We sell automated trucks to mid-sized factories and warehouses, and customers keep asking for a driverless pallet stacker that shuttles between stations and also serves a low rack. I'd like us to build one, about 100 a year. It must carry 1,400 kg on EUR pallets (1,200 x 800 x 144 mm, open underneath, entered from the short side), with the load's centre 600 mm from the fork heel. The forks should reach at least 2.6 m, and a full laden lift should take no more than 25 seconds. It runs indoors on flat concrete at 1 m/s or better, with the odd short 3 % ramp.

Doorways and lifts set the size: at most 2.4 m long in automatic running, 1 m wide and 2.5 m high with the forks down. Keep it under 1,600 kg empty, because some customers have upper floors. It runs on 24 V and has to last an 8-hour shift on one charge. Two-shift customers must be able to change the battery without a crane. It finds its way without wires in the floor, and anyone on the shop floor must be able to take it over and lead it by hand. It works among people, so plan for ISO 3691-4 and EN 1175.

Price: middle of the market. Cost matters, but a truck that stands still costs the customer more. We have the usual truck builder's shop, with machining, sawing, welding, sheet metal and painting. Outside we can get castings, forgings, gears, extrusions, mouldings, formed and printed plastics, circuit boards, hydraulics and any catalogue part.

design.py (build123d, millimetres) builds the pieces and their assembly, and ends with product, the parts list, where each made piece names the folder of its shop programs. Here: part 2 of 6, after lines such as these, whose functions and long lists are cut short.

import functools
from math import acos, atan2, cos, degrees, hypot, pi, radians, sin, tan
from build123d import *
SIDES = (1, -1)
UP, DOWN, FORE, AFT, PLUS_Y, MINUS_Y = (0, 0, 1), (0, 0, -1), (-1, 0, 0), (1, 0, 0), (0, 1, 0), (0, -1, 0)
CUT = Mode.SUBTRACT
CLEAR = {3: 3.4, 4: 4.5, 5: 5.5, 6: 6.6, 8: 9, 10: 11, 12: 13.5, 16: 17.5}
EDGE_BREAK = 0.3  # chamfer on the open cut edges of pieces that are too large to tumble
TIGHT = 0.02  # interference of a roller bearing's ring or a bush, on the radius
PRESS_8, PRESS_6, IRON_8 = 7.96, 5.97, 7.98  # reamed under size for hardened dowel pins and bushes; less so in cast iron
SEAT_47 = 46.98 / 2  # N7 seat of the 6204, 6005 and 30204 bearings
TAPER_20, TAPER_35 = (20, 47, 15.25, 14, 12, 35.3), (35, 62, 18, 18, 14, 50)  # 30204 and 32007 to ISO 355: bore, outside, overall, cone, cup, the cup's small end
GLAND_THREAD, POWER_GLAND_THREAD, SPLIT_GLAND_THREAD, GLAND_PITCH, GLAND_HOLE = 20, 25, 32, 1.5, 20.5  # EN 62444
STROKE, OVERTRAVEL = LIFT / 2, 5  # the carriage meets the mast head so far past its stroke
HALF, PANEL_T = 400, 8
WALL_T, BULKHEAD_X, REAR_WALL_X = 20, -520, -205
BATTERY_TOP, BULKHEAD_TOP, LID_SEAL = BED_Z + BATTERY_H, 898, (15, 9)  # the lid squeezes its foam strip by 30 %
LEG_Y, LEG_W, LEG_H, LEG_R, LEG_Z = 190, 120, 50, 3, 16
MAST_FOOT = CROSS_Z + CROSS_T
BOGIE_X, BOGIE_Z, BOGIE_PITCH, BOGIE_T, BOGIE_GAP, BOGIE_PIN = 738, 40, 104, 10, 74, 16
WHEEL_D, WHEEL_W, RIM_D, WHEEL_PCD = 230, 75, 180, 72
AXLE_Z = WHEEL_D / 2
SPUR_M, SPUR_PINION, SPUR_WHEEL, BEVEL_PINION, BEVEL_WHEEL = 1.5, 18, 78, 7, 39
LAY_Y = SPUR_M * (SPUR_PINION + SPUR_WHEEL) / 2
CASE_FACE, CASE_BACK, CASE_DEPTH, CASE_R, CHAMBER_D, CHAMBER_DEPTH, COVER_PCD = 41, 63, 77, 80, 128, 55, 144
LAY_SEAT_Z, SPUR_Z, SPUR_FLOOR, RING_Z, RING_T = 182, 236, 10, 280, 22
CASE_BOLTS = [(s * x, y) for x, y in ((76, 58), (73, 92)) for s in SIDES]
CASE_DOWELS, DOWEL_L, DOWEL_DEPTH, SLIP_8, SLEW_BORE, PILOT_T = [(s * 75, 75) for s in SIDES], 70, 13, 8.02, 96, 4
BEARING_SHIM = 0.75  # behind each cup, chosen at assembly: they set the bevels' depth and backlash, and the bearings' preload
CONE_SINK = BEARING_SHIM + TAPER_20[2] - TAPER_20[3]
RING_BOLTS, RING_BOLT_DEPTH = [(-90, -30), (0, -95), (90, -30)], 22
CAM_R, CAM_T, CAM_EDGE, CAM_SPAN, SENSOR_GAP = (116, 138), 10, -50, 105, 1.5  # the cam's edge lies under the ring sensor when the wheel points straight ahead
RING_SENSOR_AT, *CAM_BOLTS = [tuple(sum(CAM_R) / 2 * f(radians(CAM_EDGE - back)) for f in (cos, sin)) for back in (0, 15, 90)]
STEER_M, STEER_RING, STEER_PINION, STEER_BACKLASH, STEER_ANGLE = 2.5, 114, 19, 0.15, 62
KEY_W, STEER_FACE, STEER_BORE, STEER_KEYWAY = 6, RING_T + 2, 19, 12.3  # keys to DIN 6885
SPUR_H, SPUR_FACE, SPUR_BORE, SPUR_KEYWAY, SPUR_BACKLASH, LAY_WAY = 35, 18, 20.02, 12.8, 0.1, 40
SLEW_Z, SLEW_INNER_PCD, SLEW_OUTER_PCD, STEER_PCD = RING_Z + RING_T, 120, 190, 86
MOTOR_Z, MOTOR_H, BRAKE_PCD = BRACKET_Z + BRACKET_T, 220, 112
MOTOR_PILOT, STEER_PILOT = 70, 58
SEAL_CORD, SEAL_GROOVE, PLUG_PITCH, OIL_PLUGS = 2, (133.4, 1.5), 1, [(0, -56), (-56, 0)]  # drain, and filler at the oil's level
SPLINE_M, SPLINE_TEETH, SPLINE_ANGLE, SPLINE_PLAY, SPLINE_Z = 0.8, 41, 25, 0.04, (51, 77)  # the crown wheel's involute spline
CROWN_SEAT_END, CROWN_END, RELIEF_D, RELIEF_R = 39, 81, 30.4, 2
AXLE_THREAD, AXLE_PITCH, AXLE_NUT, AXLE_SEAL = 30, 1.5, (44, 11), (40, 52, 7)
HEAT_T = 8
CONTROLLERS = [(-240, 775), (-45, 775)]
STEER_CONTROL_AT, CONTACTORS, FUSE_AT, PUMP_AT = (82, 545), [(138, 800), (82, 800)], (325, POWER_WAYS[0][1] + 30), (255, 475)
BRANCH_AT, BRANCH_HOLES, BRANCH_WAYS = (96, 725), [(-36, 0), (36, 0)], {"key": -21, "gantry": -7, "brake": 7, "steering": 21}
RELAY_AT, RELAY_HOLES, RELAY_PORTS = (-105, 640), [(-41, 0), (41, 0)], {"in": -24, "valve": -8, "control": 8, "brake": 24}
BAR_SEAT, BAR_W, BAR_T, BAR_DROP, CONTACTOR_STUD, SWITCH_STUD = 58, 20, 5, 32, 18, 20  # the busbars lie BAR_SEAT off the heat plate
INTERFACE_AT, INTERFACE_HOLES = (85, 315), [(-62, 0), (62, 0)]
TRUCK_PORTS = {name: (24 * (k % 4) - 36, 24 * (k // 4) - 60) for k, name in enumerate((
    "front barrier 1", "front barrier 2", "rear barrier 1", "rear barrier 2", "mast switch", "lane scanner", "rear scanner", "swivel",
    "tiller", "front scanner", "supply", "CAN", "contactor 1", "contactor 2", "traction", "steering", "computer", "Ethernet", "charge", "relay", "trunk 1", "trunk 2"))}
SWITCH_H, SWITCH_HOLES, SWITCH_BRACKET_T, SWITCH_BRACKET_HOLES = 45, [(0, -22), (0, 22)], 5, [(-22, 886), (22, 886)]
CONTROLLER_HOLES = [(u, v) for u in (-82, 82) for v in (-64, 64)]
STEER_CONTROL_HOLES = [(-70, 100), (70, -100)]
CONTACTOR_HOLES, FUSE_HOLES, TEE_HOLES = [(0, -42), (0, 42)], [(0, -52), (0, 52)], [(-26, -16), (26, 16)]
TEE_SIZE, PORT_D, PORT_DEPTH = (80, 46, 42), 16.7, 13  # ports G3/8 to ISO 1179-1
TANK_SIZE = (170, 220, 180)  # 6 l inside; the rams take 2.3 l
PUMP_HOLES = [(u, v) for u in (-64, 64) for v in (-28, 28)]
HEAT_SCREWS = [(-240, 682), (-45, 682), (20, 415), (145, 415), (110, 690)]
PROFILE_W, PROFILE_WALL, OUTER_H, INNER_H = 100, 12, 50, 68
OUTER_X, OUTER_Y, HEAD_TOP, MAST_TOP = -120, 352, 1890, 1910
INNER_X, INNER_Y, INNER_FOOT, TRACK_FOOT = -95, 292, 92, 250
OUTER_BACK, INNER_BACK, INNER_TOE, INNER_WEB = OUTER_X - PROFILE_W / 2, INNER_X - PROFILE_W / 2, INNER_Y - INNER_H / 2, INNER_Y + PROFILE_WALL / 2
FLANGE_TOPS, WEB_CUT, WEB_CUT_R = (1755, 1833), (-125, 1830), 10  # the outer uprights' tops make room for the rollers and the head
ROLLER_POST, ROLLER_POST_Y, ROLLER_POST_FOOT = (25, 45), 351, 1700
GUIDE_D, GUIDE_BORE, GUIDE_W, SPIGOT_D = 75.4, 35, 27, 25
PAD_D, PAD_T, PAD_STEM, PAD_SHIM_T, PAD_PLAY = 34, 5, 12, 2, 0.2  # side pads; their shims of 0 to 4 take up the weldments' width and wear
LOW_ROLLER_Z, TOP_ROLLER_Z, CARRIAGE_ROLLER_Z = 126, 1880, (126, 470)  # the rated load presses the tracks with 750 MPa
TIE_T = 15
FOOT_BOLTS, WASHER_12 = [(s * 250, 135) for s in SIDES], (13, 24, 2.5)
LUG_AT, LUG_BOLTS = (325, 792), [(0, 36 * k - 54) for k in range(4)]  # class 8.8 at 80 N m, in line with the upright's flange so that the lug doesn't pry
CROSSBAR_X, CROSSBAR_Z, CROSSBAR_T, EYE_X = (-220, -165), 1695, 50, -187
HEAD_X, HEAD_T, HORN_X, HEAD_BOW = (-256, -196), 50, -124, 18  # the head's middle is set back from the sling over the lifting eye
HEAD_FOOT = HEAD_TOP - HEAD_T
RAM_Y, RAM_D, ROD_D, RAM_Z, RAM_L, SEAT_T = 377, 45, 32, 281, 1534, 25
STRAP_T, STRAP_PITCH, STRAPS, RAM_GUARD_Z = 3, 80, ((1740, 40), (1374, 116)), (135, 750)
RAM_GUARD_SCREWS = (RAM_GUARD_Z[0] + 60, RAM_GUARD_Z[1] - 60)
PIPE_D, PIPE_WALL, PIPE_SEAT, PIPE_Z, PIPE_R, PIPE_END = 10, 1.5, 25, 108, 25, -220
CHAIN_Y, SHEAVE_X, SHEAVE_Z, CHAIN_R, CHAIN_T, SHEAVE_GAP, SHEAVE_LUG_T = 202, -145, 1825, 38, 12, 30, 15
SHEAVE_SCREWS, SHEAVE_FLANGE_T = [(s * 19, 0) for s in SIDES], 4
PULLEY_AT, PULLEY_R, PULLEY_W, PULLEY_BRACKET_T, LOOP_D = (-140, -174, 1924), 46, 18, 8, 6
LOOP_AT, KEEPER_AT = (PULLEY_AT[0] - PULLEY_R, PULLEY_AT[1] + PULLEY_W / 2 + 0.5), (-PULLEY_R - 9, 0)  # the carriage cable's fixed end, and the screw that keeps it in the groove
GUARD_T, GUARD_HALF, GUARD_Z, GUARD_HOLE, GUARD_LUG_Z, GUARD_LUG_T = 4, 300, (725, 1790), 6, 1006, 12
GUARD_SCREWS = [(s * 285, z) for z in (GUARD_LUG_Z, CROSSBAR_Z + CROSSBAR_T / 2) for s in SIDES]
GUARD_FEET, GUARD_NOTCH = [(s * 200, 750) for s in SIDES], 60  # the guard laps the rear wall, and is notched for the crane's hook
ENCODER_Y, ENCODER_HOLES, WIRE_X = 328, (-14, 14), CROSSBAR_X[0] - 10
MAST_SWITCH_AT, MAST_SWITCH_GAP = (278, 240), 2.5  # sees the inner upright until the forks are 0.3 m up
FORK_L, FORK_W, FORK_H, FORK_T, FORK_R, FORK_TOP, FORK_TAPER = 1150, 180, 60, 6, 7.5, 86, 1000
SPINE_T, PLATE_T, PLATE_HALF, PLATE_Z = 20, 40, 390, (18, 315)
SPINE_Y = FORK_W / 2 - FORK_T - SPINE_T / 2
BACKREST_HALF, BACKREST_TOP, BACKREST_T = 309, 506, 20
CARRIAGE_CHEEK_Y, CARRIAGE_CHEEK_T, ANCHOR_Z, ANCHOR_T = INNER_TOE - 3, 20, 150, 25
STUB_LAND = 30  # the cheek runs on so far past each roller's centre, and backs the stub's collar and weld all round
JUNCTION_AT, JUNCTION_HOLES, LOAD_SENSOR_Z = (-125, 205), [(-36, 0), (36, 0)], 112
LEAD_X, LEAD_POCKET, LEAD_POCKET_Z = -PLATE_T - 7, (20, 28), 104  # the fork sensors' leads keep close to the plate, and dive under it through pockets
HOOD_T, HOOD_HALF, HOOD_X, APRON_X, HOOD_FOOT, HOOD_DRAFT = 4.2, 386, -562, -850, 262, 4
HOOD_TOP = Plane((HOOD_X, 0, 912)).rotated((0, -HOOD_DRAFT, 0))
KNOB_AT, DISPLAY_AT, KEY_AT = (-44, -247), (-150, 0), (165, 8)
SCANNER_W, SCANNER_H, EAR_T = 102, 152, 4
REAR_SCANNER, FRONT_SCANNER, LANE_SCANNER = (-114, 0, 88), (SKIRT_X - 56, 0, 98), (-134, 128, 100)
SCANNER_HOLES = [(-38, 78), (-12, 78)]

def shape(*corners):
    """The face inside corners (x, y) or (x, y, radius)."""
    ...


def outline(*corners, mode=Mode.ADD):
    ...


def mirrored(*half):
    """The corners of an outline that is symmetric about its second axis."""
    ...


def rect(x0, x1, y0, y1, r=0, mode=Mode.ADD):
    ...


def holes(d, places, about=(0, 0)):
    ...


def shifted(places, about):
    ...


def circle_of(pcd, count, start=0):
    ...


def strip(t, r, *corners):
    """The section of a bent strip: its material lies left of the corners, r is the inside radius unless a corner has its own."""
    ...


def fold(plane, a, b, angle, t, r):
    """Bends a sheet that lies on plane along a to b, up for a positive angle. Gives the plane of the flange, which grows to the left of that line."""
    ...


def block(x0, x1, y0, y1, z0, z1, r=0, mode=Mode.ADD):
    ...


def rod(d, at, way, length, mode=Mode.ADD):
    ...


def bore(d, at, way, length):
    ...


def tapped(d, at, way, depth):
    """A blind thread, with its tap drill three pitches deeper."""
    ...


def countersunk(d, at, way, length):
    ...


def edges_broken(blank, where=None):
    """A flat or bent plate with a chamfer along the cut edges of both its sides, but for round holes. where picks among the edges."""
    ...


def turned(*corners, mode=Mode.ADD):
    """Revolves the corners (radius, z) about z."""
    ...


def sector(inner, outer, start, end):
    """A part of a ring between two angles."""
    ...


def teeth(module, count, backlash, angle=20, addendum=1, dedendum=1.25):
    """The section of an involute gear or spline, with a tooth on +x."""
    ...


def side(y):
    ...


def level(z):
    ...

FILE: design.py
def make_slewing_outer():
    with BuildPart() as part:
        turned((76.05, 12), (108, 12), (108, 37), (76.05, 37), (76.05, 27), (80.05, 23), (76.05, 19))
        for x, y in circle_of(SLEW_OUTER_PCD, 6, 30):
            bore(8, (x, y, 12), UP, 25)
    return part.part


def make_pilot_ring():
    """Centres the slewing bearing's outer ring on the deck's bore for the motor."""
    collar = MOTOR_PILOT / 2 + 2 * TIGHT
    with BuildPart() as part:
        turned((24, 0), (75.5, 0), (76.03, 0.5), (76.03, PILOT_T), (collar, PILOT_T), (collar, PILOT_T + 7), (collar - 1, PILOT_T + 8), (24, PILOT_T + 8))
    return part.part


RING_WEB = 135


def ring_gear_blank(cut=False):
    r, spigot, top = RING_WEB if cut else STEER_M * (STEER_RING + 2) / 2, SLEW_BORE / 2 - 0.015, RING_T + PILOT_T
    with BuildPart() as part:
        turned((20, 0), (r, 0), (r, RING_T), (spigot, RING_T), (spigot, top - 0.5), (spigot - 0.5, top), (24, top), (SEAT_47, top - 0.5), (SEAT_47, RING_T - 12), (20, RING_T - 12))
        for d, places in ((CLEAR[10], CASE_BOLTS + RING_BOLTS), (SLIP_8, CASE_DOWELS)):
            for x, y in places:
                bore(d, (x, y, 0), UP, RING_T)
        for d, places in ((8, circle_of(SLEW_INNER_PCD, 6)), (6, CAM_BOLTS)):
            for x, y in places:
                tapped(d, (x, y, RING_T), DOWN, 14)
    return part.part


def make_ring_gear():
    """Steering gear, and lid of the spur stage."""
    with BuildPart() as part:
        add(ring_gear_blank(cut=True))
        extrude(teeth(STEER_M, STEER_RING, STEER_BACKLASH) - Face(Wire.make_circle(RING_WEB)), RING_T)
    return part.part


def make_steering_cam():
    """Covers the ring sensor at every angle to the left, and at none to the right."""
    with BuildPart() as part:
        extrude(sector(*CAM_R, CAM_EDGE - CAM_SPAN, CAM_EDGE), CAM_T)
        for x, y in CAM_BOLTS:
            countersunk(6, (x, y, CAM_T), DOWN, CAM_T)
    return part.part


def steering_pinion_blank():
    r, seat = STEER_M * (STEER_PINION + 2) / 2, STEER_BORE / 2
    with BuildPart() as part:
        turned((seat + 0.5, 0), (r, 0), (r, STEER_FACE), (seat + 0.5, STEER_FACE), (seat, STEER_FACE - 0.5), (seat, 0.5))
    return part.part


def make_steering_pinion():
    with BuildPart() as part:
        add(steering_pinion_blank())
        extrude(teeth(STEER_M, STEER_PINION, STEER_BACKLASH), STEER_FACE, mode=Mode.INTERSECT)
        block(0, STEER_KEYWAY, -KEY_W / 2, KEY_W / 2, 0, STEER_FACE, mode=CUT)
    return part.part


def make_steering_motor():
    pilot = STEER_PILOT / 2 - 0.02
    with BuildPart() as part:
        turned((12.55, -6), (pilot - 0.5, -6), (pilot, -5.5), (pilot, 0), (50, 0), (50, 10), (36, 10), (36, 95), (33, 97), (33, 101), (36, 103), (36, 215, 4), (24, 215), (24, 240, 4), (0, 240), (0, 30), (12.55, 30))
        for x, y in circle_of(STEER_PCD, 4, STEER_ANGLE + 45):
            bore(CLEAR[6], (x, y, 0), UP, 10)
    return part.part


def make_steering_shaft():
    """The gearhead's output, from the pinion's underside."""
    top = MOTOR_Z - RING_Z + 29.9
    with BuildPart() as part:
        turned((0, 0.5), (9.49, 0.5), (9.49, STEER_FACE), (12.5, STEER_FACE), (12.5, top), (0, top))
        block(6, 12, -2.99, 2.99, 2, RING_T)
        bore(6, (0, 0, 0), UP, 16)
    return part.part


def spur_case_blank():
    h = RING_Z - SPUR_Z
    with BuildPart() as part:
        turned((0, 0), (138, 0), (139, 1), (139, h - 1), (138, h), (0, h))
    return part.part


SPUR_POCKETS = [((0, LAY_Y), 126), ((0, 0), 44)]


def make_spur_case():
    """The spur stage is packed with grease; both faces take flange sealant."""
    h = RING_Z - SPUR_Z
    with BuildPart() as part:
        add(spur_case_blank())
        for (x, y), d in SPUR_POCKETS:
            bore(d, (x, y, SPUR_FLOOR), UP, h)
        bore(LAY_WAY, (0, LAY_Y, 0), UP, h)
        for d, places in ((CLEAR[10], CASE_BOLTS), (SLIP_8, CASE_DOWELS)):
            for x, y in places:
                bore(d, (x, y, 0), UP, h)
        for x, y in RING_BOLTS:
            tapped(10, (x, y, h), DOWN, RING_BOLT_DEPTH)
    return part.part


def bevel_case_casting(stock=0):
    """About the wheel's axle, from the cover's face: y is up, z leads away from the wheel."""
    top, lean = SPUR_Z - AXLE_Z + 4.5, 2
    grow = stock * tan(radians(lean))
    with BuildPart() as part:
        with BuildSketch(level(-stock)):
            outline(*mirrored((CASE_R + grow, -CASE_R - grow, CASE_R - 1 + grow), (CASE_R + grow, 60, 60), (87 + grow, 85, 40), (87 + grow, top)))
        extrude(amount=CASE_BACK + stock, taper=lean)
        fillet(part.faces().sort_by(Axis.Z)[-1].edges().filter_by(lambda e: e.center().Y < top - 4), 4)
        turned((0, CASE_BACK), (42.5, CASE_BACK), (40, CASE_BACK + 2.5), (39.5, CASE_DEPTH, 3), (0, CASE_DEPTH))  # bearing boss
    return part.part


def make_bevel_case():
    """The bevel stage runs in oil; the layshaft's bearings, high above it, share the spur stage's grease."""
    top, lay = SPUR_Z - AXLE_Z, LAY_Y - CASE_FACE
    with BuildPart() as part:
        add(bevel_case_casting())
        block(-100, 100, top, top + 10, -1, CASE_DEPTH + 1, mode=CUT)
        bore(CHAMBER_D, (0, 0, 0), UP, CHAMBER_DEPTH)
        bore(SEAL_GROOVE[0], (0, 0, 0), UP, SEAL_GROOVE[1])
        for x, y in OIL_PLUGS:
            bore(10, (x, y, CASE_BACK), DOWN, CASE_BACK - CHAMBER_DEPTH)
        bore(2 * SEAT_47, (0, 0, CHAMBER_DEPTH), UP, 14)
        bore(38, (0, 0, CHAMBER_DEPTH), UP, 16)
        bore(2 * SEAT_47, (0, top, lay), MINUS_Y, SPUR_Z - LAY_SEAT_Z)
        bore(38, (0, top, lay), MINUS_Y, 64)
        for x, y in circle_of(COVER_PCD, 6):
            tapped(6, (x, y, 0), UP, 14)
        for x, y in CASE_BOLTS:
            tapped(10, (-x, top, y - CASE_FACE), MINUS_Y, 17)
        for x, y in CASE_DOWELS:
            bore(IRON_8, (-x, top, y - CASE_FACE), MINUS_Y, DOWEL_DEPTH + 1)
    return part.part


CUP_Z, AXLE_END = 14, CASE_FACE + CHAMBER_DEPTH + 14
CROWN_Z, THREAD_END = CUP_Z + BEARING_SHIM + TAPER_35[2], CROWN_END + AXLE_NUT[1] + 1


def make_axle_cover():
    """Carries the wheel-side bearing and the lip seal; z runs along the axle from the wheel's middle."""
    spigot, seal = CHAMBER_D / 2 - 0.03, AXLE_SEAL[1] / 2
    with BuildPart() as part:
        turned((seal + 0.5, 4), (41, 4), (42, 5), (42, CASE_FACE - 8), (77.5, CASE_FACE - 8), (78, CASE_FACE - 7.5), (78, CASE_FACE), (spigot, CASE_FACE), (spigot, CASE_FACE + 3.5),
               (spigot - 0.5, CASE_FACE + 4), (31.5, CASE_FACE + 4), (31 - TIGHT, CASE_FACE + 3.5), (31 - TIGHT, CUP_Z), (22, CUP_Z), (22, 11), (seal, 11), (seal, 4.5))
        for x, y in circle_of(COVER_PCD, 6):
            bore(CLEAR[6], (x, y, CASE_FACE - 8), UP, 8)
    return part.part


def wheel_axle_blank():
    seat, end = CROWN_Z - TAPER_35[3], AXLE_END - CONE_SINK
    large, small = (bearing[0] / 2 + 0.01 for bearing in (TAPER_35, TAPER_20))  # m6 seats
    seal, spline, thread = AXLE_SEAL[0] / 2, SPLINE_M * (SPLINE_TEETH + 2) / 2, AXLE_THREAD / 2
    with BuildPart() as part:
        turned((0, -20), (19, -20), (19.98, -19), (19.98, -10), (47, -10), (48, -9), (48, 1), (47, 2), (seal, 2), (seal, seat - 1), (seal - 0.6, seat), (large, seat),
               (large, CROWN_SEAT_END - 1), (spline, CROWN_SEAT_END), (spline, SPLINE_Z[1] - 1), (spline - 1, SPLINE_Z[1]), (thread, SPLINE_Z[1]), (thread, THREAD_END - 1), (thread - 1, THREAD_END),
               (13, THREAD_END), (13, end - TAPER_20[3]), (small, end - TAPER_20[3]), (small, end - 1), (9, end), (0, end))
    return part.part


def make_wheel_axle():
    """The crown wheel is centred on the bearing's seat and drives through the spline; the hob runs out into the relief between them."""
    (low, high), neck = SPLINE_Z, RELIEF_D / 2
    with BuildPart() as part:
        add(wheel_axle_blank())
        turned((20, CROWN_SEAT_END), (neck, CROWN_SEAT_END, RELIEF_R), (neck, low, RELIEF_R), (20, low), mode=CUT)
        extrude(Pos(0, 0, low - RELIEF_R) * (Face(Wire.make_circle(20)) - teeth(SPLINE_M, SPLINE_TEETH, SPLINE_PLAY, SPLINE_ANGLE)), high - low + RELIEF_R, dir=UP, mode=CUT)
        for x, y in circle_of(WHEEL_PCD, 6):
            bore(10, (x, y, -10), UP, 12)
    return part.part


def make_axle_nut():
    """Draws the crown wheel against the bearing's cone."""
    d, h = AXLE_NUT
    with BuildPart() as part:
        add(make_ring(AXLE_THREAD, d, h, rim_edge=1))
        with PolarLocations(d / 2, 4):
            Box(4, 5, 3 * h, mode=CUT)
    return part.part


def make_wheel_hub():
    w, r = WHEEL_W / 2, RIM_D / 2 - 0.05
    with BuildPart() as part:
        turned((20, -22), (81, -22), (81, -w), (r - 1, -w), (r, 1 - w), (r, w - 1), (r - 1, w), (81, w), (81, -10), (20.5, -10), (20, -10.5))
        for x, y in circle_of(WHEEL_PCD, 6):
            bore(CLEAR[10], (x, y, -22), UP, 12)
    return part.part


def make_drive_tyre():
    w = WHEEL_W / 2
    with BuildPart() as part:
        turned((RIM_D / 2, -w), (WHEEL_D / 2, -w, 6), (WHEEL_D / 2, w, 6), (RIM_D / 2, w))
    return part.part


def make_crown_wheel():
    cone = lambda r: (r, LAY_Y - r * BEVEL_PINION / BEVEL_WHEEL - 0.2)
    seat, minor, hub = TAPER_35[0] / 2, SPLINE_M * (SPLINE_TEETH - 2) / 2, 25
    with BuildPart() as part:
        turned((seat, CROWN_Z), (22, CROWN_Z), (22, 46), (60, 46), cone(60), cone(43), (43, 58), (hub, 58), (hub, CROWN_END), (minor, CROWN_END), (minor, SPLINE_Z[0]), (seat, SPLINE_Z[0] - 1.5))
        extrude(teeth(SPLINE_M, SPLINE_TEETH, 0, SPLINE_ANGLE, addendum=1.25), CROWN_END, mode=CUT)
    return part.part


SPUR_TOP, SPACER_Z = SPUR_Z - CONE_SINK + SPUR_H, LAY_SEAT_Z + CONE_SINK + TAPER_20[3]


def make_bevel_pinion():
    cone = lambda r: (r * BEVEL_PINION / BEVEL_WHEEL - 0.2, AXLE_Z + r)
    with BuildPart() as part:
        turned((0, AXLE_Z + 43), cone(43), cone(61), (13, AXLE_Z + 62), (13, LAY_SEAT_Z + CONE_SINK), (10, LAY_SEAT_Z + CONE_SINK), (10, SPUR_TOP - 0.5), (0, SPUR_TOP - 0.5))
        block(6.5, 12, -3, 3, SPUR_Z + 6, SPUR_TOP - 3, mode=CUT)
        bore(6, (0, 0, SPUR_TOP), DOWN, 18)
    return part.part


def make_key():
    with BuildPart() as part:
        block(6.5, 12.5, -2.99, 2.99, SPUR_Z + 6, SPUR_TOP - 3)
    return part.part


def make_lay_spacer():
    length = SPUR_Z - CONE_SINK - TAPER_20[3] - SPACER_Z
    with BuildPart() as part:
        turned((10.1, 0), (13.5, 0), (14, 0.5), (14, length - 0.5), (13.5, length), (10.1, length))
    return part.part


def spur_wheel_blank():
    r, seat, web = SPUR_M * (SPUR_WHEEL + 2) / 2, SPUR_BORE / 2, SPUR_H - SPUR_FACE
    with BuildPart() as part:
        turned((seat + 0.5, 0), (14, 0), (17, 6), (17, web), (r, web), (r, SPUR_H), (seat + 0.5, SPUR_H), (seat, SPUR_H - 0.5), (seat, 0.5))
    return part.part


def make_spur_wheel():
    with BuildPart() as part:
        add(spur_wheel_blank())
        extrude(teeth(SPUR_M, SPUR_WHEEL, SPUR_BACKLASH), SPUR_H, mode=Mode.INTERSECT)
        block(0, SPUR_KEYWAY, -KEY_W / 2, KEY_W / 2, 0, SPUR_H, mode=CUT)
    return part.part


PINION_Z, PINION_FACE, PINION_PIN = 250, 22, 62


def input_pinion_blank():
    r = SPUR_M * (SPUR_PINION + 2) / 2
    with BuildPart() as part:
        turned((0, 0), (r, 0), (r, PINION_FACE), (8, PINION_FACE), (8, 73), (7, 74), (0, 74))
    return part.part


def make_input_pinion():
    """Its stem is pinned in the traction motor's hollow shaft."""
    with BuildPart() as part:
        add(input_pinion_blank())
        extrude(teeth(SPUR_M, SPUR_PINION, SPUR_BACKLASH), 74, mode=Mode.INTERSECT)
        bore(5, (-10, 0, PINION_PIN), AFT, 20)
    return part.part


def make_traction_stator():
    pilot = MOTOR_PILOT / 2 - 0.02
    with BuildPart() as part:
        turned((12.55, -8), (pilot - 0.5, -8), (pilot, -7.5), (pilot, 0), (105, 0), (105, 12), (80, 12), (80, 38), (77, 40), (77, 182), (80, 184), (80, MOTOR_H, 5), (12.55, MOTOR_H), (12.55, MOTOR_H - 20),
               (62, MOTOR_H - 20), (62, 170), (45.5, 170), (45.5, 50), (62, 50), (62, 20), (12.55, 20))
        block(70, 104, -35, 35, 140, 200, 4)  # terminal box
        for x, y in circle_of(SLEW_OUTER_PCD, 6, 30):
            bore(CLEAR[8], (x, y, 0), UP, 12)
        for x, y in circle_of(BRAKE_PCD, 3):
            bore(6, (x, y, MOTOR_H), DOWN, 14)
    return part.part


def make_traction_rotor():
    low, stem = PINION_Z + PINION_FACE - MOTOR_Z, PINION_Z - MOTOR_Z
    with BuildPart() as part:
        turned((8, low), (12, low), (12.5, low + 0.5), (12.5, 20.1), (18, 20.1), (18, 50), (45, 50), (45, 170), (18, 170), (18, MOTOR_H - 20.1), (12.5, MOTOR_H - 20.1),
               (12.5, MOTOR_H + 66), (0, MOTOR_H + 66), (0, stem + 76), (8, stem + 76))
        bore(5, (-15, 0, stem + PINION_PIN), AFT, 30)
    return part.part


def make_brake():
    with BuildPart() as part:
        turned((13, 0), (63, 0), (63, 8), (61, 8), (61, 16), (63, 16), (63, 46, 2), (30, 46), (30, 74, 4), (0, 74), (0, 68), (13, 68))
        for x, y in circle_of(BRAKE_PCD, 3):
            bore(CLEAR[6], (x, y, 0), UP, 46)
    return part.part


# Truck electrics and hydraulics: each unit stands on z = 0

def make_heat_plate():
    with BuildPart() as part:
        with BuildSketch():
            outline((-332, 668, 8), (2, 668, 8), (2, 400, 8), (165, 400, 8), (165, 858, 8), (-332, 858, 8))
            holes(CLEAR[8], HEAT_SCREWS)
            holes(5, [p for at in CONTROLLERS for p in shifted(CONTROLLER_HOLES, at)] + [p for at in CONTACTORS for p in shifted(CONTACTOR_HOLES, at)])
            holes(5, BRANCH_HOLES, BRANCH_AT)
            holes(5, [(-u, v) for u, v in STEER_CONTROL_HOLES], STEER_CONTROL_AT)
        extrude(amount=HEAT_T)
    return part.part


def controller(w, h, depth, fixings, studs):
    with BuildPart() as part:
        block(-w / 2, w / 2, -h / 2, h / 2, 0, 10, 5)
        with BuildSketch(level(10)):
            outline(*mirrored((w / 2 - 18, 2 - h / 2), (w / 2 - 2, 22 - h / 2), (w / 2 - 2, h / 2 - 22), (w / 2 - 18, h / 2 - 2)))
        extrude(amount=depth - 10, taper=3)
        for x, y in studs:
            rod(14, (x, y, depth), UP, 6)
            rod(6, (x, y, depth), UP, 18)
        block(-25, 25, h / 2 - 30, h / 2 - 14, depth, depth + 8, 2)  # keyed signal socket
        for x, y in fixings:
            bore(CLEAR[5], (x, y, 0), UP, 10)
    return part.part


POWER_STUDS = [(-55, 15), (55, 15), (-30, -45), (0, -45), (30, -45)]  # B+, B-, U, V, W
STEER_STUDS = [(-42, 60), (42, 60), (55, 20), (55, -5), (55, -30)]


def make_motor_controller():
    return controller(180, 144, BAR_SEAT - 6, CONTROLLER_HOLES, POWER_STUDS)


def make_steering_controller():
    return controller(150, 210, 56, STEER_CONTROL_HOLES, STEER_STUDS)


def make_contactor():
    with BuildPart() as part:
        block(-22, 22, -50, 50, 0, 10, 4)
        block(-25, 25, -32, 32, 10, BAR_SEAT - 4, 6)
        for s in SIDES:
            rod(18, (0, s * CONTACTOR_STUD, BAR_SEAT), DOWN, 4)
            rod(8, (0, s * CONTACTOR_STUD, BAR_SEAT), UP, 20)
        block(-22, -10, -6, 6, BAR_SEAT - 4, 70, 1)  # keyed socket of coil and mirror contact
        for x, y in CONTACTOR_HOLES:
            bore(CLEAR[5], (x, y, 0), UP, 10)
    return part.part


LINK_STUDS, (SUPPLY_STUD, FEED_STUD) = ([(y, z + s * CONTACTOR_STUD) for y, z in CONTACTORS] for s in (-1, 1))
PLUS_STUDS = [(y - POWER_STUDS[0][0], z + POWER_STUDS[0][1]) for y, z in CONTROLLERS]


def make_link_bar():
    """Puts the two contactors in series."""
    (first, z), (second, _), w = *LINK_STUDS, BAR_W / 2
    with BuildPart() as part:
        with BuildSketch():
            rect(second - w, first + w, z - w, z + w, 4)
            holes(CLEAR[8], LINK_STUDS)
        extrude(amount=BAR_T)
    return part.part


def make_plus_bar():
    """From the second contactor to B+ of both motor controllers; it dips under the B- stud between them."""
    (feed, high), (far, z), (near, _), w = FEED_STUD, *PLUS_STUDS, BAR_W / 2
    low = z - BAR_DROP
    corners = [(feed + w, high - w), (feed + w, high + w), (near - w, high + w), (near - w, low + w), (far + w, low + w), (far + w, z + w), (far - w, z + w), (far - w, low - w),
               (near + w, low - w), (near + w, high - w)]
    with BuildPart() as part:
        with BuildSketch():
            outline(*((*corner, 4) for corner in corners))
            holes(CLEAR[8], [FEED_STUD])
            holes(CLEAR[6], PLUS_STUDS)
        extrude(amount=BAR_T)
    return part.part


def make_brake_relay():
    with BuildPart() as part:
        block(-47, 47, -22, 22, 0, 10, 4)
        block(-34, 34, -22, 22, 10, 40, 3)
        for u in RELAY_PORTS.values():  # keyed sockets
            block(u - 6, u + 6, -8, 8, 40, 46, 1)
        for x, y in RELAY_HOLES:
            bore(CLEAR[5], (x, y, 0), UP, 10)
    return part.part


def make_main_fuse():
    with BuildPart() as part:
        block(-15, 15, -60, 60, 0, 10, 4)
        block(-12, 12, -42, 42, 10, 32, 3)
        for v in (-30, 30):
            rod(8, (0, v, 32), UP, 16)
        for x, y in FUSE_HOLES:
            bore(CLEAR[5], (x, y, 0), UP, 10)
    return part.part


def make_branch_fuses():
    with BuildPart() as part:
        block(-42, 42, -18, 18, 0, 10, 4)
        block(-30, 30, -18, 18, 10, 28, 2)
        for u in BRANCH_WAYS.values():
            block(u - 5, u + 5, -6, 6, 28, 32, 1)
            for s in SIDES:
                rod(5, (u, s * 12, 28), UP, 8)
        for x, y in BRANCH_HOLES:
            bore(CLEAR[5], (x, y, 0), UP, 10)
    return part.part


def make_distribution_box():
    """M12 sockets to IEC 61076-2-101; those of the two trunks have 17 poles."""
    with BuildPart() as part:
        block(-70, 70, -20, 20, 0, 10, 4)
        block(-54, 54, -70, 70, 0, 36, 5)
        for u, v in TRUCK_PORTS.values():
            rod(12, (u, v, 36), UP, 10)
            bore(8, (u, v, 44), UP, 2)
        for x, y in INTERFACE_HOLES:
            bore(CLEAR[5], (x, y, 0), UP, 10)
    return part.part


SWITCH_SEAT = HOOD_TOP.offset(-HOOD_T - SWITCH_H)


def make_switch_bracket():
    """Carries the disconnect switch, which stays with its cables when the hood comes off."""
    t, face = SWITCH_BRACKET_T, BULKHEAD_X - SWITCH_BRACKET_T
    tip = SWITCH_SEAT.from_local_coords((KNOB_AT[0] - 25, 0))
    with BuildPart() as part:
        with BuildSketch(side(KNOB_AT[1])):
            strip(t, t, (face, BULKHEAD_TOP), (face, tip.Z + (face - tip.X) * tan(radians(HOOD_DRAFT))), (tip.X, tip.Z))
        extrude(amount=35, both=True)
        for y, z in shifted(SWITCH_BRACKET_HOLES, (KNOB_AT[1], 0)):
            bore(CLEAR[6], (face, y, z), AFT, t)
        for place in shifted(SWITCH_HOLES, KNOB_AT):
            bore(CLEAR[5], SWITCH_SEAT.from_local_coords(place), -SWITCH_SEAT.z_dir, t)
    return part.part


def make_power_pack():
    width, height, depth = TANK_SIZE
    with BuildPart() as part:
        block(-76, 76, -42, 42, 0, 10, 5)
        block(-54, 54, -45, 45, 10, 135, 3)
        rod(116, (0, 45, 76), PLUS_Y, 215)  # pump motor
        rod(96, (0, 260, 76), PLUS_Y, 18)
        with BuildSketch(side(-45)):  # tank
            rect(70 - width, 70, 6, 6 + depth, 20)
        extrude(amount=height)
        rod(30, (-38, -45, depth - 18), PLUS_Y, 20)  # filler cap with breather and dipstick
        rod(36, (0, 0, 135), UP, 38)  # proportional lowering valve
        rod(22, (54, 0, 76), AFT, 40)  # pressure port, G3/8, with its elbow
        rod(18, (83, 0, 76), MINUS_Y, 22)
        for x, y in PUMP_HOLES:
            bore(CLEAR[8], (x, y, 0), UP, 10)
    return part.part


def make_tee_block():
    """Its screws pass above and below the rams' ports."""
    w, h, mid = (size / 2 for size in TEE_SIZE)
    with BuildPart() as part:
        block(-w, w, -h, h, 0, 2 * mid, 2)
        for at, way, reach in (((0, 0, 0), UP, mid), ((-w, 0, mid), AFT, w), ((w, 0, mid), FORE, w)):
            bore(PORT_D, at, way, PORT_DEPTH)
            bore(7 if way == UP else 8, at, way, reach)
        for x, y in TEE_HOLES:
            bore(CLEAR[6], (x, y, 0), UP, 2 * mid)
    return part.part


# Mast

def channel(h):
    """A rolled upright: its back lies on the x axis and its flanges point to +y."""
    w = PROFILE_W / 2
    return shape(*mirrored((w, 0), (w, h), (w - PROFILE_WALL, h), (w - PROFILE_WALL, PROFILE_WALL)))


def strap_holes(height):
    return [(s * STRAP_PITCH / 2, v) for s in SIDES for v in ((-10, 10) if height < 60 else (-30, 30))]


def make_outer_upright():
    """The -y one, of rolled mast profile. Its web runs on past the flanges and carries the top roller."""
    w, top = PROFILE_W / 2, MAST_TOP - MAST_FOOT
    with BuildPart() as part:
        extrude(channel(OUTER_H), top)
        for s, z in zip((-1, 1), FLANGE_TOPS):
            block(*sorted((0, s * w)), PROFILE_WALL, OUTER_H, z - MAST_FOOT, top, mode=CUT)
        with BuildSketch(side(PROFILE_WALL)):
            x, z = WEB_CUT[0] - OUTER_X, WEB_CUT[1] - MAST_FOOT
            outline((-w, z), (x, z, WEB_CUT_R), (x, top), (-w, top))
        extrude(amount=PROFILE_WALL, mode=CUT)
        bore(SPIGOT_D - 1, (INNER_X - OUTER_X, 0, TOP_ROLLER_Z - MAST_FOOT), PLUS_Y, PROFILE_WALL)
        spots = [(x, z + h / 2 + v) for z, h in STRAPS for x, v in strap_holes(h)] + [(s * STRAP_PITCH / 2, z) for s in SIDES for z in RAM_GUARD_SCREWS]
        for x, z in spots:
            if x < 0 and z > FLANGE_TOPS[0]:
                bore(5, (x, 0, z - MAST_FOOT), PLUS_Y, PROFILE_WALL)
            else:
                tapped(5, (x, 0, z - MAST_FOOT), PLUS_Y, 7.5)
    return part.part


def make_outer_upright_mirrored():
    return mirror(make_outer_upright(), Plane.YZ)


def make_roller_post():
    """Stiffens the web beside the top roller's stub, and leads its moment down into the front flange."""
    with BuildPart() as part:
        with BuildSketch():
            Rectangle(*ROLLER_POST)
        extrude(amount=MAST_TOP - ROLLER_POST_FOOT)
    return part.part

def make_inner_upright():
    """The +y one, about the middle of its web."""
    w, track = PROFILE_W / 2, PROFILE_W / 2 - PROFILE_WALL
    with BuildPart() as part:
        with BuildSketch():
            Rectangle(PROFILE_W, INNER_H)
            for s in SIDES:
                rect(-track, track, *sorted((s * PROFILE_WALL / 2, s * INNER_H)), mode=CUT)
        extrude(amount=MAST_TOP - INNER_FOOT)
        chamfer(part.edges().group_by(Axis.Z)[-1], EDGE_BREAK)
        block(-w, w, PROFILE_WALL / 2, INNER_H, 0, TRACK_FOOT - INNER_FOOT, mode=CUT)
        bore(SPIGOT_D - 1, (OUTER_X - INNER_X, -PROFILE_WALL / 2, LOW_ROLLER_Z - INNER_FOOT), PLUS_Y, PROFILE_WALL)
    return part.part


def make_inner_upright_mirrored():
    return mirror(make_inner_upright(), Plane.XZ)


def roller_stub(span, *collar):
    """A guide roller's stub, from its seat at z = 0; the web that its side pad slides on is span away."""
    spigot, seat, way = SPIGOT_D / 2 - 0.55, GUIDE_BORE / 2 + TIGHT, PAD_STEM / 2
    shoulder, end = span - GUIDE_W - 2, span - PAD_PLAY - PAD_T - PAD_SHIM_T
    with BuildPart() as part:
        turned((way, -9), (spigot - 1, -9), (spigot, -8), (spigot, 0), *collar, (22, shoulder), (seat, shoulder), (seat, end - 1), (seat - 1, end), (way, end))
    return part.part


MAST_SPAN, CARRIAGE_SPAN = OUTER_Y - PROFILE_WALL - INNER_WEB, INNER_WEB - PROFILE_WALL - CARRIAGE_CHEEK_Y


def make_mast_stub():
    collar = OUTER_X + PROFILE_W / 2 - INNER_X
    return roller_stub(MAST_SPAN, (collar, 0), (collar, 9), (22, 12))


def make_carriage_stub():
    return roller_stub(CARRIAGE_SPAN, (22, 0))


def make_side_pad():
    """Slides on the bare, greased web."""
    r, stem = PAD_D / 2, PAD_STEM / 2 + 0.04
    with BuildPart() as part:
        turned((0, -14), (stem - 1, -14), (stem, -12), (stem, 0), (r, 0), (r, PAD_T - 1), (r - 1.5, PAD_T), (0, PAD_T))
    return part.part


def make_foot_bar():
    with BuildPart() as part:
        with BuildSketch():
            rect(-OUTER_Y, OUTER_Y, MAST_FOOT + 4, 180, 3)
            y, z = MAST_SWITCH_AT
            outline((y - 30, 180), (y + 18, 180), (y + 18, z + 18, 15), (y - 18, z + 18, 15))
            holes(12, [MAST_SWITCH_AT])
            holes(CLEAR[12], FOOT_BOLTS)
        extrude(amount=TIE_T)
    return part.part


def make_mast_lug():
    """Lies behind the upright's rear flange, with a fillet weld down each side."""
    half = LUG_BOLTS[-1][1] + 22
    with BuildPart() as part:
        with BuildSketch():
            rect(OUTER_Y - OUTER_H - 10 - LUG_AT[0], OUTER_Y - 6 - LUG_AT[0], -half, half, 5)
            holes(12, LUG_BOLTS)
        extrude(amount=TIE_T)
    return part.part


def crossbar_blank():
    back, front = CROSSBAR_X
    anchor, toe = SHEAVE_X - CHAIN_R, OUTER_Y - OUTER_H
    half = [(OUTER_Y, back, 8), (OUTER_Y, OUTER_BACK), (toe, OUTER_BACK), (toe - 25, -185, 10), (CHAIN_Y + 40, -185, 10), (CHAIN_Y + 20, front, 10)]
    with BuildPart() as part:
        with BuildSketch():
            outline(*((c[1], c[0], *c[2:]) for c in mirrored(*half)))
            holes(CLEAR[16], [(anchor, s * CHAIN_Y) for s in SIDES])
            holes(GLAND_THREAD, [LOOP_AT])
        extrude(amount=CROSSBAR_T)
        for y in [y for y, _ in GUARD_SCREWS[2:]] + [ENCODER_Y + v for v in ENCODER_HOLES]:
            tapped(5, (back, y, CROSSBAR_T / 2), AFT, 12)
    return part.part


def make_crossbar():
    return edges_broken(crossbar_blank())


def make_lifting_eye():
    with BuildPart() as part:
        with BuildSketch():
            outline(*mirrored((52, 0), (52, 8), (42, 16, 10), (42, 90, 41)))
            rect(-24, 24, 18, 72, 23, CUT)
        extrude(amount=TIE_T)
    return part.part


def make_guard_lug():
    """From the +y upright's back to the mast guard; turned over for the other side."""
    y = GUARD_SCREWS[0][0]
    with BuildPart() as part:
        with BuildSketch():
            outline((OUTER_BACK, OUTER_Y - OUTER_H), (OUTER_BACK, OUTER_Y - 15), (CROSSBAR_X[0], y + 18), (CROSSBAR_X[0], y - 12), (-198, y - 12, 5))
        extrude(amount=GUARD_LUG_T / 2, both=True)
        tapped(5, (CROSSBAR_X[0], y, 0), AFT, 12)
    return part.part


def make_mast_guard():
    with BuildPart() as part:
        with BuildSketch():
            outline(*mirrored(*((GUARD_HALF, z, 15) for z in GUARD_Z), (GUARD_NOTCH, GUARD_Z[1], 15), (GUARD_NOTCH, CROSSBAR_Z + CROSSBAR_T, 15)))
            holes(GUARD_HOLE, GUARD_SCREWS + GUARD_FEET)
        extrude(amount=GUARD_T)
    return part.part


def make_ram_seat():
    with BuildPart() as part:
        with BuildSketch():
            outline(*mirrored((23, OUTER_Y - RAM_Y), (23, 14, 4), (14, 22, 4)))
            holes(20.5, [(0, 0)])
        extrude(amount=SEAT_T)
    return part.part


def make_ram_barrel():
    """From its seat: base with burst valve, honed tube, and the cap with wiper, seal and guide ring."""
    r = RAM_D / 2
    with BuildPart() as part:
        turned((PIPE_D / 2, -40), (10, -40), (10, 0), (r, 0), (r, RAM_L - 2), (r - 2, RAM_L), (ROD_D / 2 + 0.05, RAM_L), (ROD_D / 2 + 0.05, STROKE + 70), (18.5, STROKE + 70), (18.5, 30),
               (3, 30), (3, -PIPE_SEAT), (PIPE_D / 2, -PIPE_SEAT))
    return part.part


def make_ram_rod():
    top = HEAD_FOOT - RAM_Z
    with BuildPart() as part:
        turned((0, 30), (18.45, 30), (18.45, 70), (ROD_D / 2, 70), (ROD_D / 2, top), (0, top))
        bore(12, (0, 0, top), DOWN, 26)
    return part.part


def make_ram_pipe():
    drop = RAM_Z - PIPE_SEAT - PIPE_Z
    with BuildPart() as part:
        with BuildLine(Plane.XZ):
            FilletPolyline((0, 0), (0, -drop), (PIPE_END - OUTER_X, -drop), radius=PIPE_R)
        with BuildSketch():
            Circle(PIPE_D / 2)
            Circle(PIPE_D / 2 - PIPE_WALL, mode=CUT)
        sweep()
    return part.part


RAM_OUT, RAM_SIDE, STRAP_FOOT, STRAP_CROWN = RAM_Y - OUTER_Y + RAM_D / 2 + 0.2, RAM_D / 2 + 0.5, 30, 17.6


def ram_strap(height, notch=0):
    """Its feet are shorter than its crown by notch at each end."""
    w, flank = PROFILE_W / 2 - 2, (STRAP_FOOT + STRAP_CROWN) / 2
    crown = [(-STRAP_CROWN, RAM_OUT), (STRAP_CROWN, RAM_OUT)]
    with BuildPart() as part:
        with BuildSketch():
            strip(STRAP_T, 3, (-w, 0), (-STRAP_FOOT, 0), *crown, (STRAP_FOOT, 0), (w, 0))
        extrude(amount=height / 2 - notch, both=True)
        if notch:
            with BuildSketch():
                strip(STRAP_T, 3, (-flank, RAM_OUT / 2), *crown, (flank, RAM_OUT / 2))
            extrude(amount=height / 2, both=True)
        for x, z in strap_holes(height):
            bore(CLEAR[5], (x, 0, z), PLUS_Y, STRAP_T)
    return part.part


def make_top_strap():
    return ram_strap(STRAPS[0][1])


def make_middle_strap():
    return ram_strap(STRAPS[1][1], notch=14)


def ram_guard_blank():
    """Covers the lower part of a ram; turned over for the other side."""
    with BuildPart() as part:
        with BuildSketch():
            strip(STRAP_T, 3, (-20, RAM_OUT + 1), (RAM_SIDE + 1, RAM_OUT + 1), (RAM_SIDE + 1, 0), (PROFILE_W / 2, 0))
        extrude(amount=(RAM_GUARD_Z[1] - RAM_GUARD_Z[0]) / 2, both=True)
        for z in RAM_GUARD_SCREWS:
            bore(CLEAR[5], (STRAP_PITCH / 2, 0, z - sum(RAM_GUARD_Z) / 2), PLUS_Y, STRAP_T)
    return part.part


def make_ram_guard():
    return edges_broken(ram_guard_blank())


def make_inner_tie():
    with BuildPart() as part:
        with BuildSketch():
            outline(*mirrored((70, 285, 8), (70, 250), (INNER_WEB, 250), (INNER_WEB, 340)))
        extrude(amount=TIE_T)
    return part.part


def mast_head_blank():
    """Clasps the inner uprights, and reaches round the outer ones to the rams. Its horns back the outer sheave lugs and stop the carriage."""
    back, front = HEAD_X
    clear, lug, flange = OUTER_Y + 4, CHAIN_Y + SHEAVE_GAP / 2 + SHEAVE_LUG_T, INNER_BACK + PROFILE_WALL
    half = [(120, back - HEAD_BOW, 60), (170, back, 60), (350, back, 30), (HALF, -205, 30), (HALF, OUTER_X + 24, 20), (clear, OUTER_X + 24, 12), (clear, INNER_BACK, 8), (INNER_TOE, INNER_BACK),
            (INNER_TOE, flange - 3), (INNER_TOE - 4, flange + 1), (INNER_TOE - 4, HORN_X), (lug, HORN_X), (lug, front), (150, front, 60), (100, front - HEAD_BOW, 60)]
    with BuildPart() as part:
        with BuildSketch():
            outline(*((c[1], c[0], *c[2:]) for c in mirrored(*half)))
            holes(CLEAR[12], [(OUTER_X, s * RAM_Y) for s in SIDES])
        extrude(amount=HEAD_T)
        tapped(5, (WIRE_X, ENCODER_Y, 0), UP, 12)
    return part.part


def make_mast_head():
    return edges_broken(mast_head_blank())


def make_sheave_lug():
    """Welded to the head's front and underside."""
    x, under = HEAD_X[1] - SHEAVE_X, HEAD_FOOT - SHEAVE_Z
    top, tail = under + HEAD_T - 7, HEAD_X[0] - SHEAVE_X + 8
    with BuildPart() as part:
        with BuildSketch():
            outline((x, top), (x, under), (tail, under), (tail, under - 12), (-18, -32, 30), (32, -32, 28), (32, 26, 30), (x + 24, top))
            holes(20, [(0, 0)])
            holes(6, SHEAVE_SCREWS)
        extrude(amount=SHEAVE_LUG_T)
    return part.part


def make_sheave_pin():
    end = SHEAVE_GAP / 2 + SHEAVE_LUG_T
    back = -end - SHEAVE_FLANGE_T
    with BuildPart() as part:
        turned((0, back), (25.5, back), (26, back + 0.5), (26, -end), (9.98, -end), (9.98, end - 1), (9, end), (0, end))
        for x, y in SHEAVE_SCREWS:
            bore(CLEAR[6], (x, y, back), UP, SHEAVE_FLANGE_T)
    return part.part


def make_sheave_inner():
    w = SHEAVE_GAP / 2 - 0.1
    with BuildPart() as part:
        turned((10, -w), (16, -w), (16, -4), (18, 0), (16, 4), (16, w), (10, w))
    return part.part


def make_sheave_outer():
    r = CHAIN_R - CHAIN_T / 2
    with BuildPart() as part:
        turned((16.05, -14), (43, -14), (43, -11), (r, -10), (r, 10), (43, 11), (43, 14), (16.05, 14), (16.05, 4), (18.05, 0), (16.05, -4))
    return part.part


def make_chain_anchor():
    """Its comb and cross pin take the leaf chain's last link at z = 0."""
    with BuildPart() as part:
        rod(16, (0, 0, -20), DOWN, 92)
        block(-8, 8, -10, 10, -20, 6, 2)
        block(-9, 9, -8.2, 8.2, -6, 6, mode=CUT)
    return part.part


def make_pulley_bracket():
    x, z = PULLEY_AT[0], PULLEY_AT[2]
    with BuildPart() as part:
        with BuildSketch():
            back, front, foot = HEAD_X[0] + 12 - x, HEAD_X[1] - x, HEAD_TOP - z
            outline((back, foot), (front, foot), (front + 10, -22, 8), (18, -22, 16), (18, 18, 16), (back, 10, 5))
            holes(CLEAR[8], [(0, 0)])
            holes(6, [KEEPER_AT])
        extrude(amount=PULLEY_BRACKET_T)
    return part.part


def make_pulley_pin():
    w = PULLEY_W + 1
    with BuildPart() as part:
        turned((4, 0), (7.5, 0), (8, 0.5), (8, w), (13, w), (13, w + 3), (12, w + 4), (4, w + 4))
    return part.part


def make_cable_pulley():
    w, r = PULLEY_W, PULLEY_R
    with BuildPart() as part:
        turned((8.2, 0), (r + 5, 0, 1), (r + 5, 2.5), (r - LOOP_D / 2, 5, 3), (r - LOOP_D / 2, w - 5, 3), (r + 5, w - 2.5), (r + 5, w, 1), (8.2, w))
    return part.part


def make_height_encoder():
    with BuildPart() as part:
        block(-22, 22, -42, 42, 0, 40, 4)
        rod(10, (0, 42, 10), PLUS_Y, 12)  # wire outlet
        for u in ENCODER_HOLES:
            bore(CLEAR[5], (u, 0, 0), UP, 40)
    return part.part


def make_wire_end():
    with BuildPart() as part:
        turned((0, -9), (2.1, -9), (2.5, -8.6), (2.5, 0), (3, 0), (3, 12), (1.5, 16), (0, 16))
        extrude(hexagon(8), 5)
    return part.part


# Carriage

def carriage_plate_blank():
    low, top = PLATE_Z
    slot, fork = SPINE_T / 2 + 0.1, []
    for y in (LEG_Y - SPINE_Y, LEG_Y + SPINE_Y):
        fork += [(y - slot, low if y < LEG_Y else FORK_TOP - FORK_T), (y - slot, 178, slot), (y + slot, 178, slot), (y + slot, low if y > LEG_Y else FORK_TOP - FORK_T)]
    with BuildPart() as part:
        with BuildSketch():
            outline(*mirrored(*fork, (PLATE_HALF, low, 12), (PLATE_HALF, 124), (PLATE_HALF - 10, 132, 3), (PLATE_HALF - 10, 146, 3), (PLATE_HALF, 154), (PLATE_HALF, top, 40),
                              (174, top, 12), (152, 238, 20), (0, 230, 1200)))
            holes(12, [(0, LOAD_SENSOR_Z)])
        extrude(amount=PLATE_T)
        for y, z in shifted(JUNCTION_HOLES, JUNCTION_AT):
            tapped(5, (y, z, 0), UP, 12)
        with BuildSketch(Plane.XZ.offset(-LEAD_POCKET_Z)):
            with Locations([(s * LEG_Y, 0) for s in SIDES]):
                SlotOverall(2 * LEAD_POCKET[1], LEAD_POCKET[0], rotation=90)
        extrude(amount=LEAD_POCKET_Z - low, mode=CUT)
    return part.part


def make_carriage_plate():
    return edges_broken(carriage_plate_blank())


def backrest_blank():
    with BuildPart() as part:
        with BuildSketch():
            outline(*mirrored((228, BACKREST_TOP - 38, 20), (222, PLATE_Z[1]), (BACKREST_HALF, PLATE_Z[1]), (BACKREST_HALF, BACKREST_TOP, 6)))
        extrude(amount=BACKREST_T)
    return part.part


def make_backrest():
    return edges_broken(backrest_blank())


def make_carriage_cheek():
    """The step in its back meets a horn of the mast head, so that the carriage can't leave the mast."""
    step, back, neck = HEAD_FOOT - STROKE - OVERTRAVEL, INNER_BACK + 5, HORN_X + 4
    low, top = CARRIAGE_ROLLER_Z[0] - STUB_LAND, CARRIAGE_ROLLER_Z[1] + STUB_LAND
    with BuildPart() as part:
        with BuildSketch():
            outline((-PLATE_T, low), (-PLATE_T, PLATE_Z[1]), (-52, 350), (-52, top, 25), (neck, top, 25), (neck, step, 3), (back, step), (back, low, 25))
            holes(SPIGOT_D - 1, [(INNER_X, z) for z in CARRIAGE_ROLLER_Z])
        extrude(amount=CARRIAGE_CHEEK_T)
    return part.part


def make_anchor_block():
    x, y = -PLATE_T - SHEAVE_X - CHAIN_R, CARRIAGE_CHEEK_Y - CARRIAGE_CHEEK_T - CHAIN_Y
    with BuildPart() as part:
        with BuildSketch():
            outline((x, -y), (x, y), (-26, y, 8), (-26, -y, 8))
            holes(CLEAR[16], [(0, 0)])
        extrude(amount=ANCHOR_T)
    return part.part


FORK_NOSE_X, FORK_NOSE_HALF, FORK_NOSE_T = FORK_L - 5, 14, 10


def fork_blank():
    """A folded channel, from the heel's top edge; the windows clear the load rollers."""
    reach, base = FORK_R + FORK_T, level(-FORK_T)
    edge, depth = FORK_W / 2 - reach, FORK_H - reach
    with BuildPart() as part:
        with BuildSketch(base):
            outline((0, -edge), (FORK_TAPER, -edge), (FORK_NOSE_X, -FORK_NOSE_HALF), (FORK_NOSE_X, FORK_NOSE_HALF), (FORK_TAPER, edge), (0, edge))
            rect(BOGIE_X - 75, BOGIE_X + 80, -48, 48, 8, CUT)
            rect(608, 638, -48, 48, 8, CUT)
        extrude(amount=FORK_T)
        for s in SIDES:
            knee, tip = Vector(FORK_TAPER, s * edge), Vector(FORK_NOSE_X, s * FORK_NOSE_HALF)
            runs = [(Vector(0, s * edge), knee - Vector(3, 0), depth), (knee + (tip - knee).normalized() * 3, tip, 34 - reach)]
            for a, b, end in runs:
                length, heights = (b - a).length, (depth, end)[::s]
                with BuildSketch(fold(base, *(a, b)[::s], -90, FORK_T, FORK_R)):
                    outline((0, 0), (length, 0), (length, heights[1]), (0, heights[0]))
                extrude(amount=FORK_T)
    return part.part


def make_fork():
    return edges_broken(fork_blank(), lambda e: e.length > FORK_T)  # the roots of the knees' reliefs stay square


def fork_spine_blank():
    with BuildPart() as part:
        with BuildSketch():
            outline((-PLATE_T, PLATE_Z[0] - FORK_TOP), (200, PLATE_Z[0] - FORK_TOP), (225, -FORK_H), (420, -FORK_H), (640, -36), (640, -14), (0, -14), (0, 72), (-PLATE_T, 72))
        extrude(amount=SPINE_T)
    return part.part


def make_fork_spine():
    return edges_broken(fork_spine_blank())


def make_fork_nose():
    with BuildPart() as part:
        with BuildSketch():
            outline(*mirrored((21, -28, 3), (21, 0, FORK_R + 0.5)))
            holes(12, [(0, -14)])
        extrude(amount=FORK_NOSE_T)
    return part.part


def make_barrel_sensor():
    """Its face is at z = 0."""
    with BuildPart() as part:
        turned((0, 0), (6, 0), (6, -46), (4.5, -46), (4.5, -54), (0, -54))
    return part.part


def make_load_sensor():
    """Its lead leaves sideways, and so passes the rear scanner."""
    with BuildPart() as part:
        add(make_barrel_sensor())
        rod(5, (0, 0, -50), MINUS_Y, 5)
    return part.part


JUNCTION_PORTS = {"fork 1": (-17, -1), "load": (0, -1), "fork 2": (17, -1), "mast": (14, 1)}


def make_junction_box():
    with BuildPart() as part:
        block(-44, 44, -20, 20, 0, 10, 4)
        block(-28, 28, -20, 20, 10, 44, 4)
        for u, s in JUNCTION_PORTS.values():  # M8 sockets
            rod(8, (u, s * 20, 26), (0, s, 0), 6)
        for x, y in JUNCTION_HOLES:
            bore(CLEAR[5], (x, y, 0), UP, 10)
    return part.part


# Scanners

def make_scanner_body():
    """Hung upside down, looking along +x."""
    w = SCANNER_W / 2
    with BuildPart() as part:
        with BuildSketch(level(60)):
            outline((-w, -w, 4), (w + 2, -w, 48), (w + 2, w, 48), (-w, w, 4))
        extrude(amount=SCANNER_H - 60)
        fillet(part.edges().group_by(Axis.Z)[-1], 3)
        for x, z in SCANNER_HOLES:
            for s in SIDES:
                bore(5, (x, s * w, z), (0, -s, 0), 9)
    return part.part


def make_scanner_window():
    with BuildPart() as part:
        turned((0, 0), (47, 0, 2), (47, 10), (44, 12), (33, 50), (38, 52), (38, 60), (0, 60))
    return part.part


def make_scanner_ear():
    with BuildPart() as part:
        with BuildSketch():
            outline((-56, -14), (0, -14, 8), (0, 14, 8), (-56, 14))
            holes(CLEAR[5], [(x, 0) for x, _ in SCANNER_HOLES])
        extrude(amount=EAR_T)
    return part.part


def make_lane_scanner():
    with BuildPart() as part:
        turned((0, 0), (22, 0, 3), (27, 36), (0, 36))
        block(-30, 30, -30, 30, 36, 86, 10)
        for x, z in SCANNER_HOLES:
            bore(5, (x + REAR_SCANNER[0] - LANE_SCANNER[0], 30, z + REAR_SCANNER[2] - LANE_SCANNER[2]), MINUS_Y, 9)
    return part.part
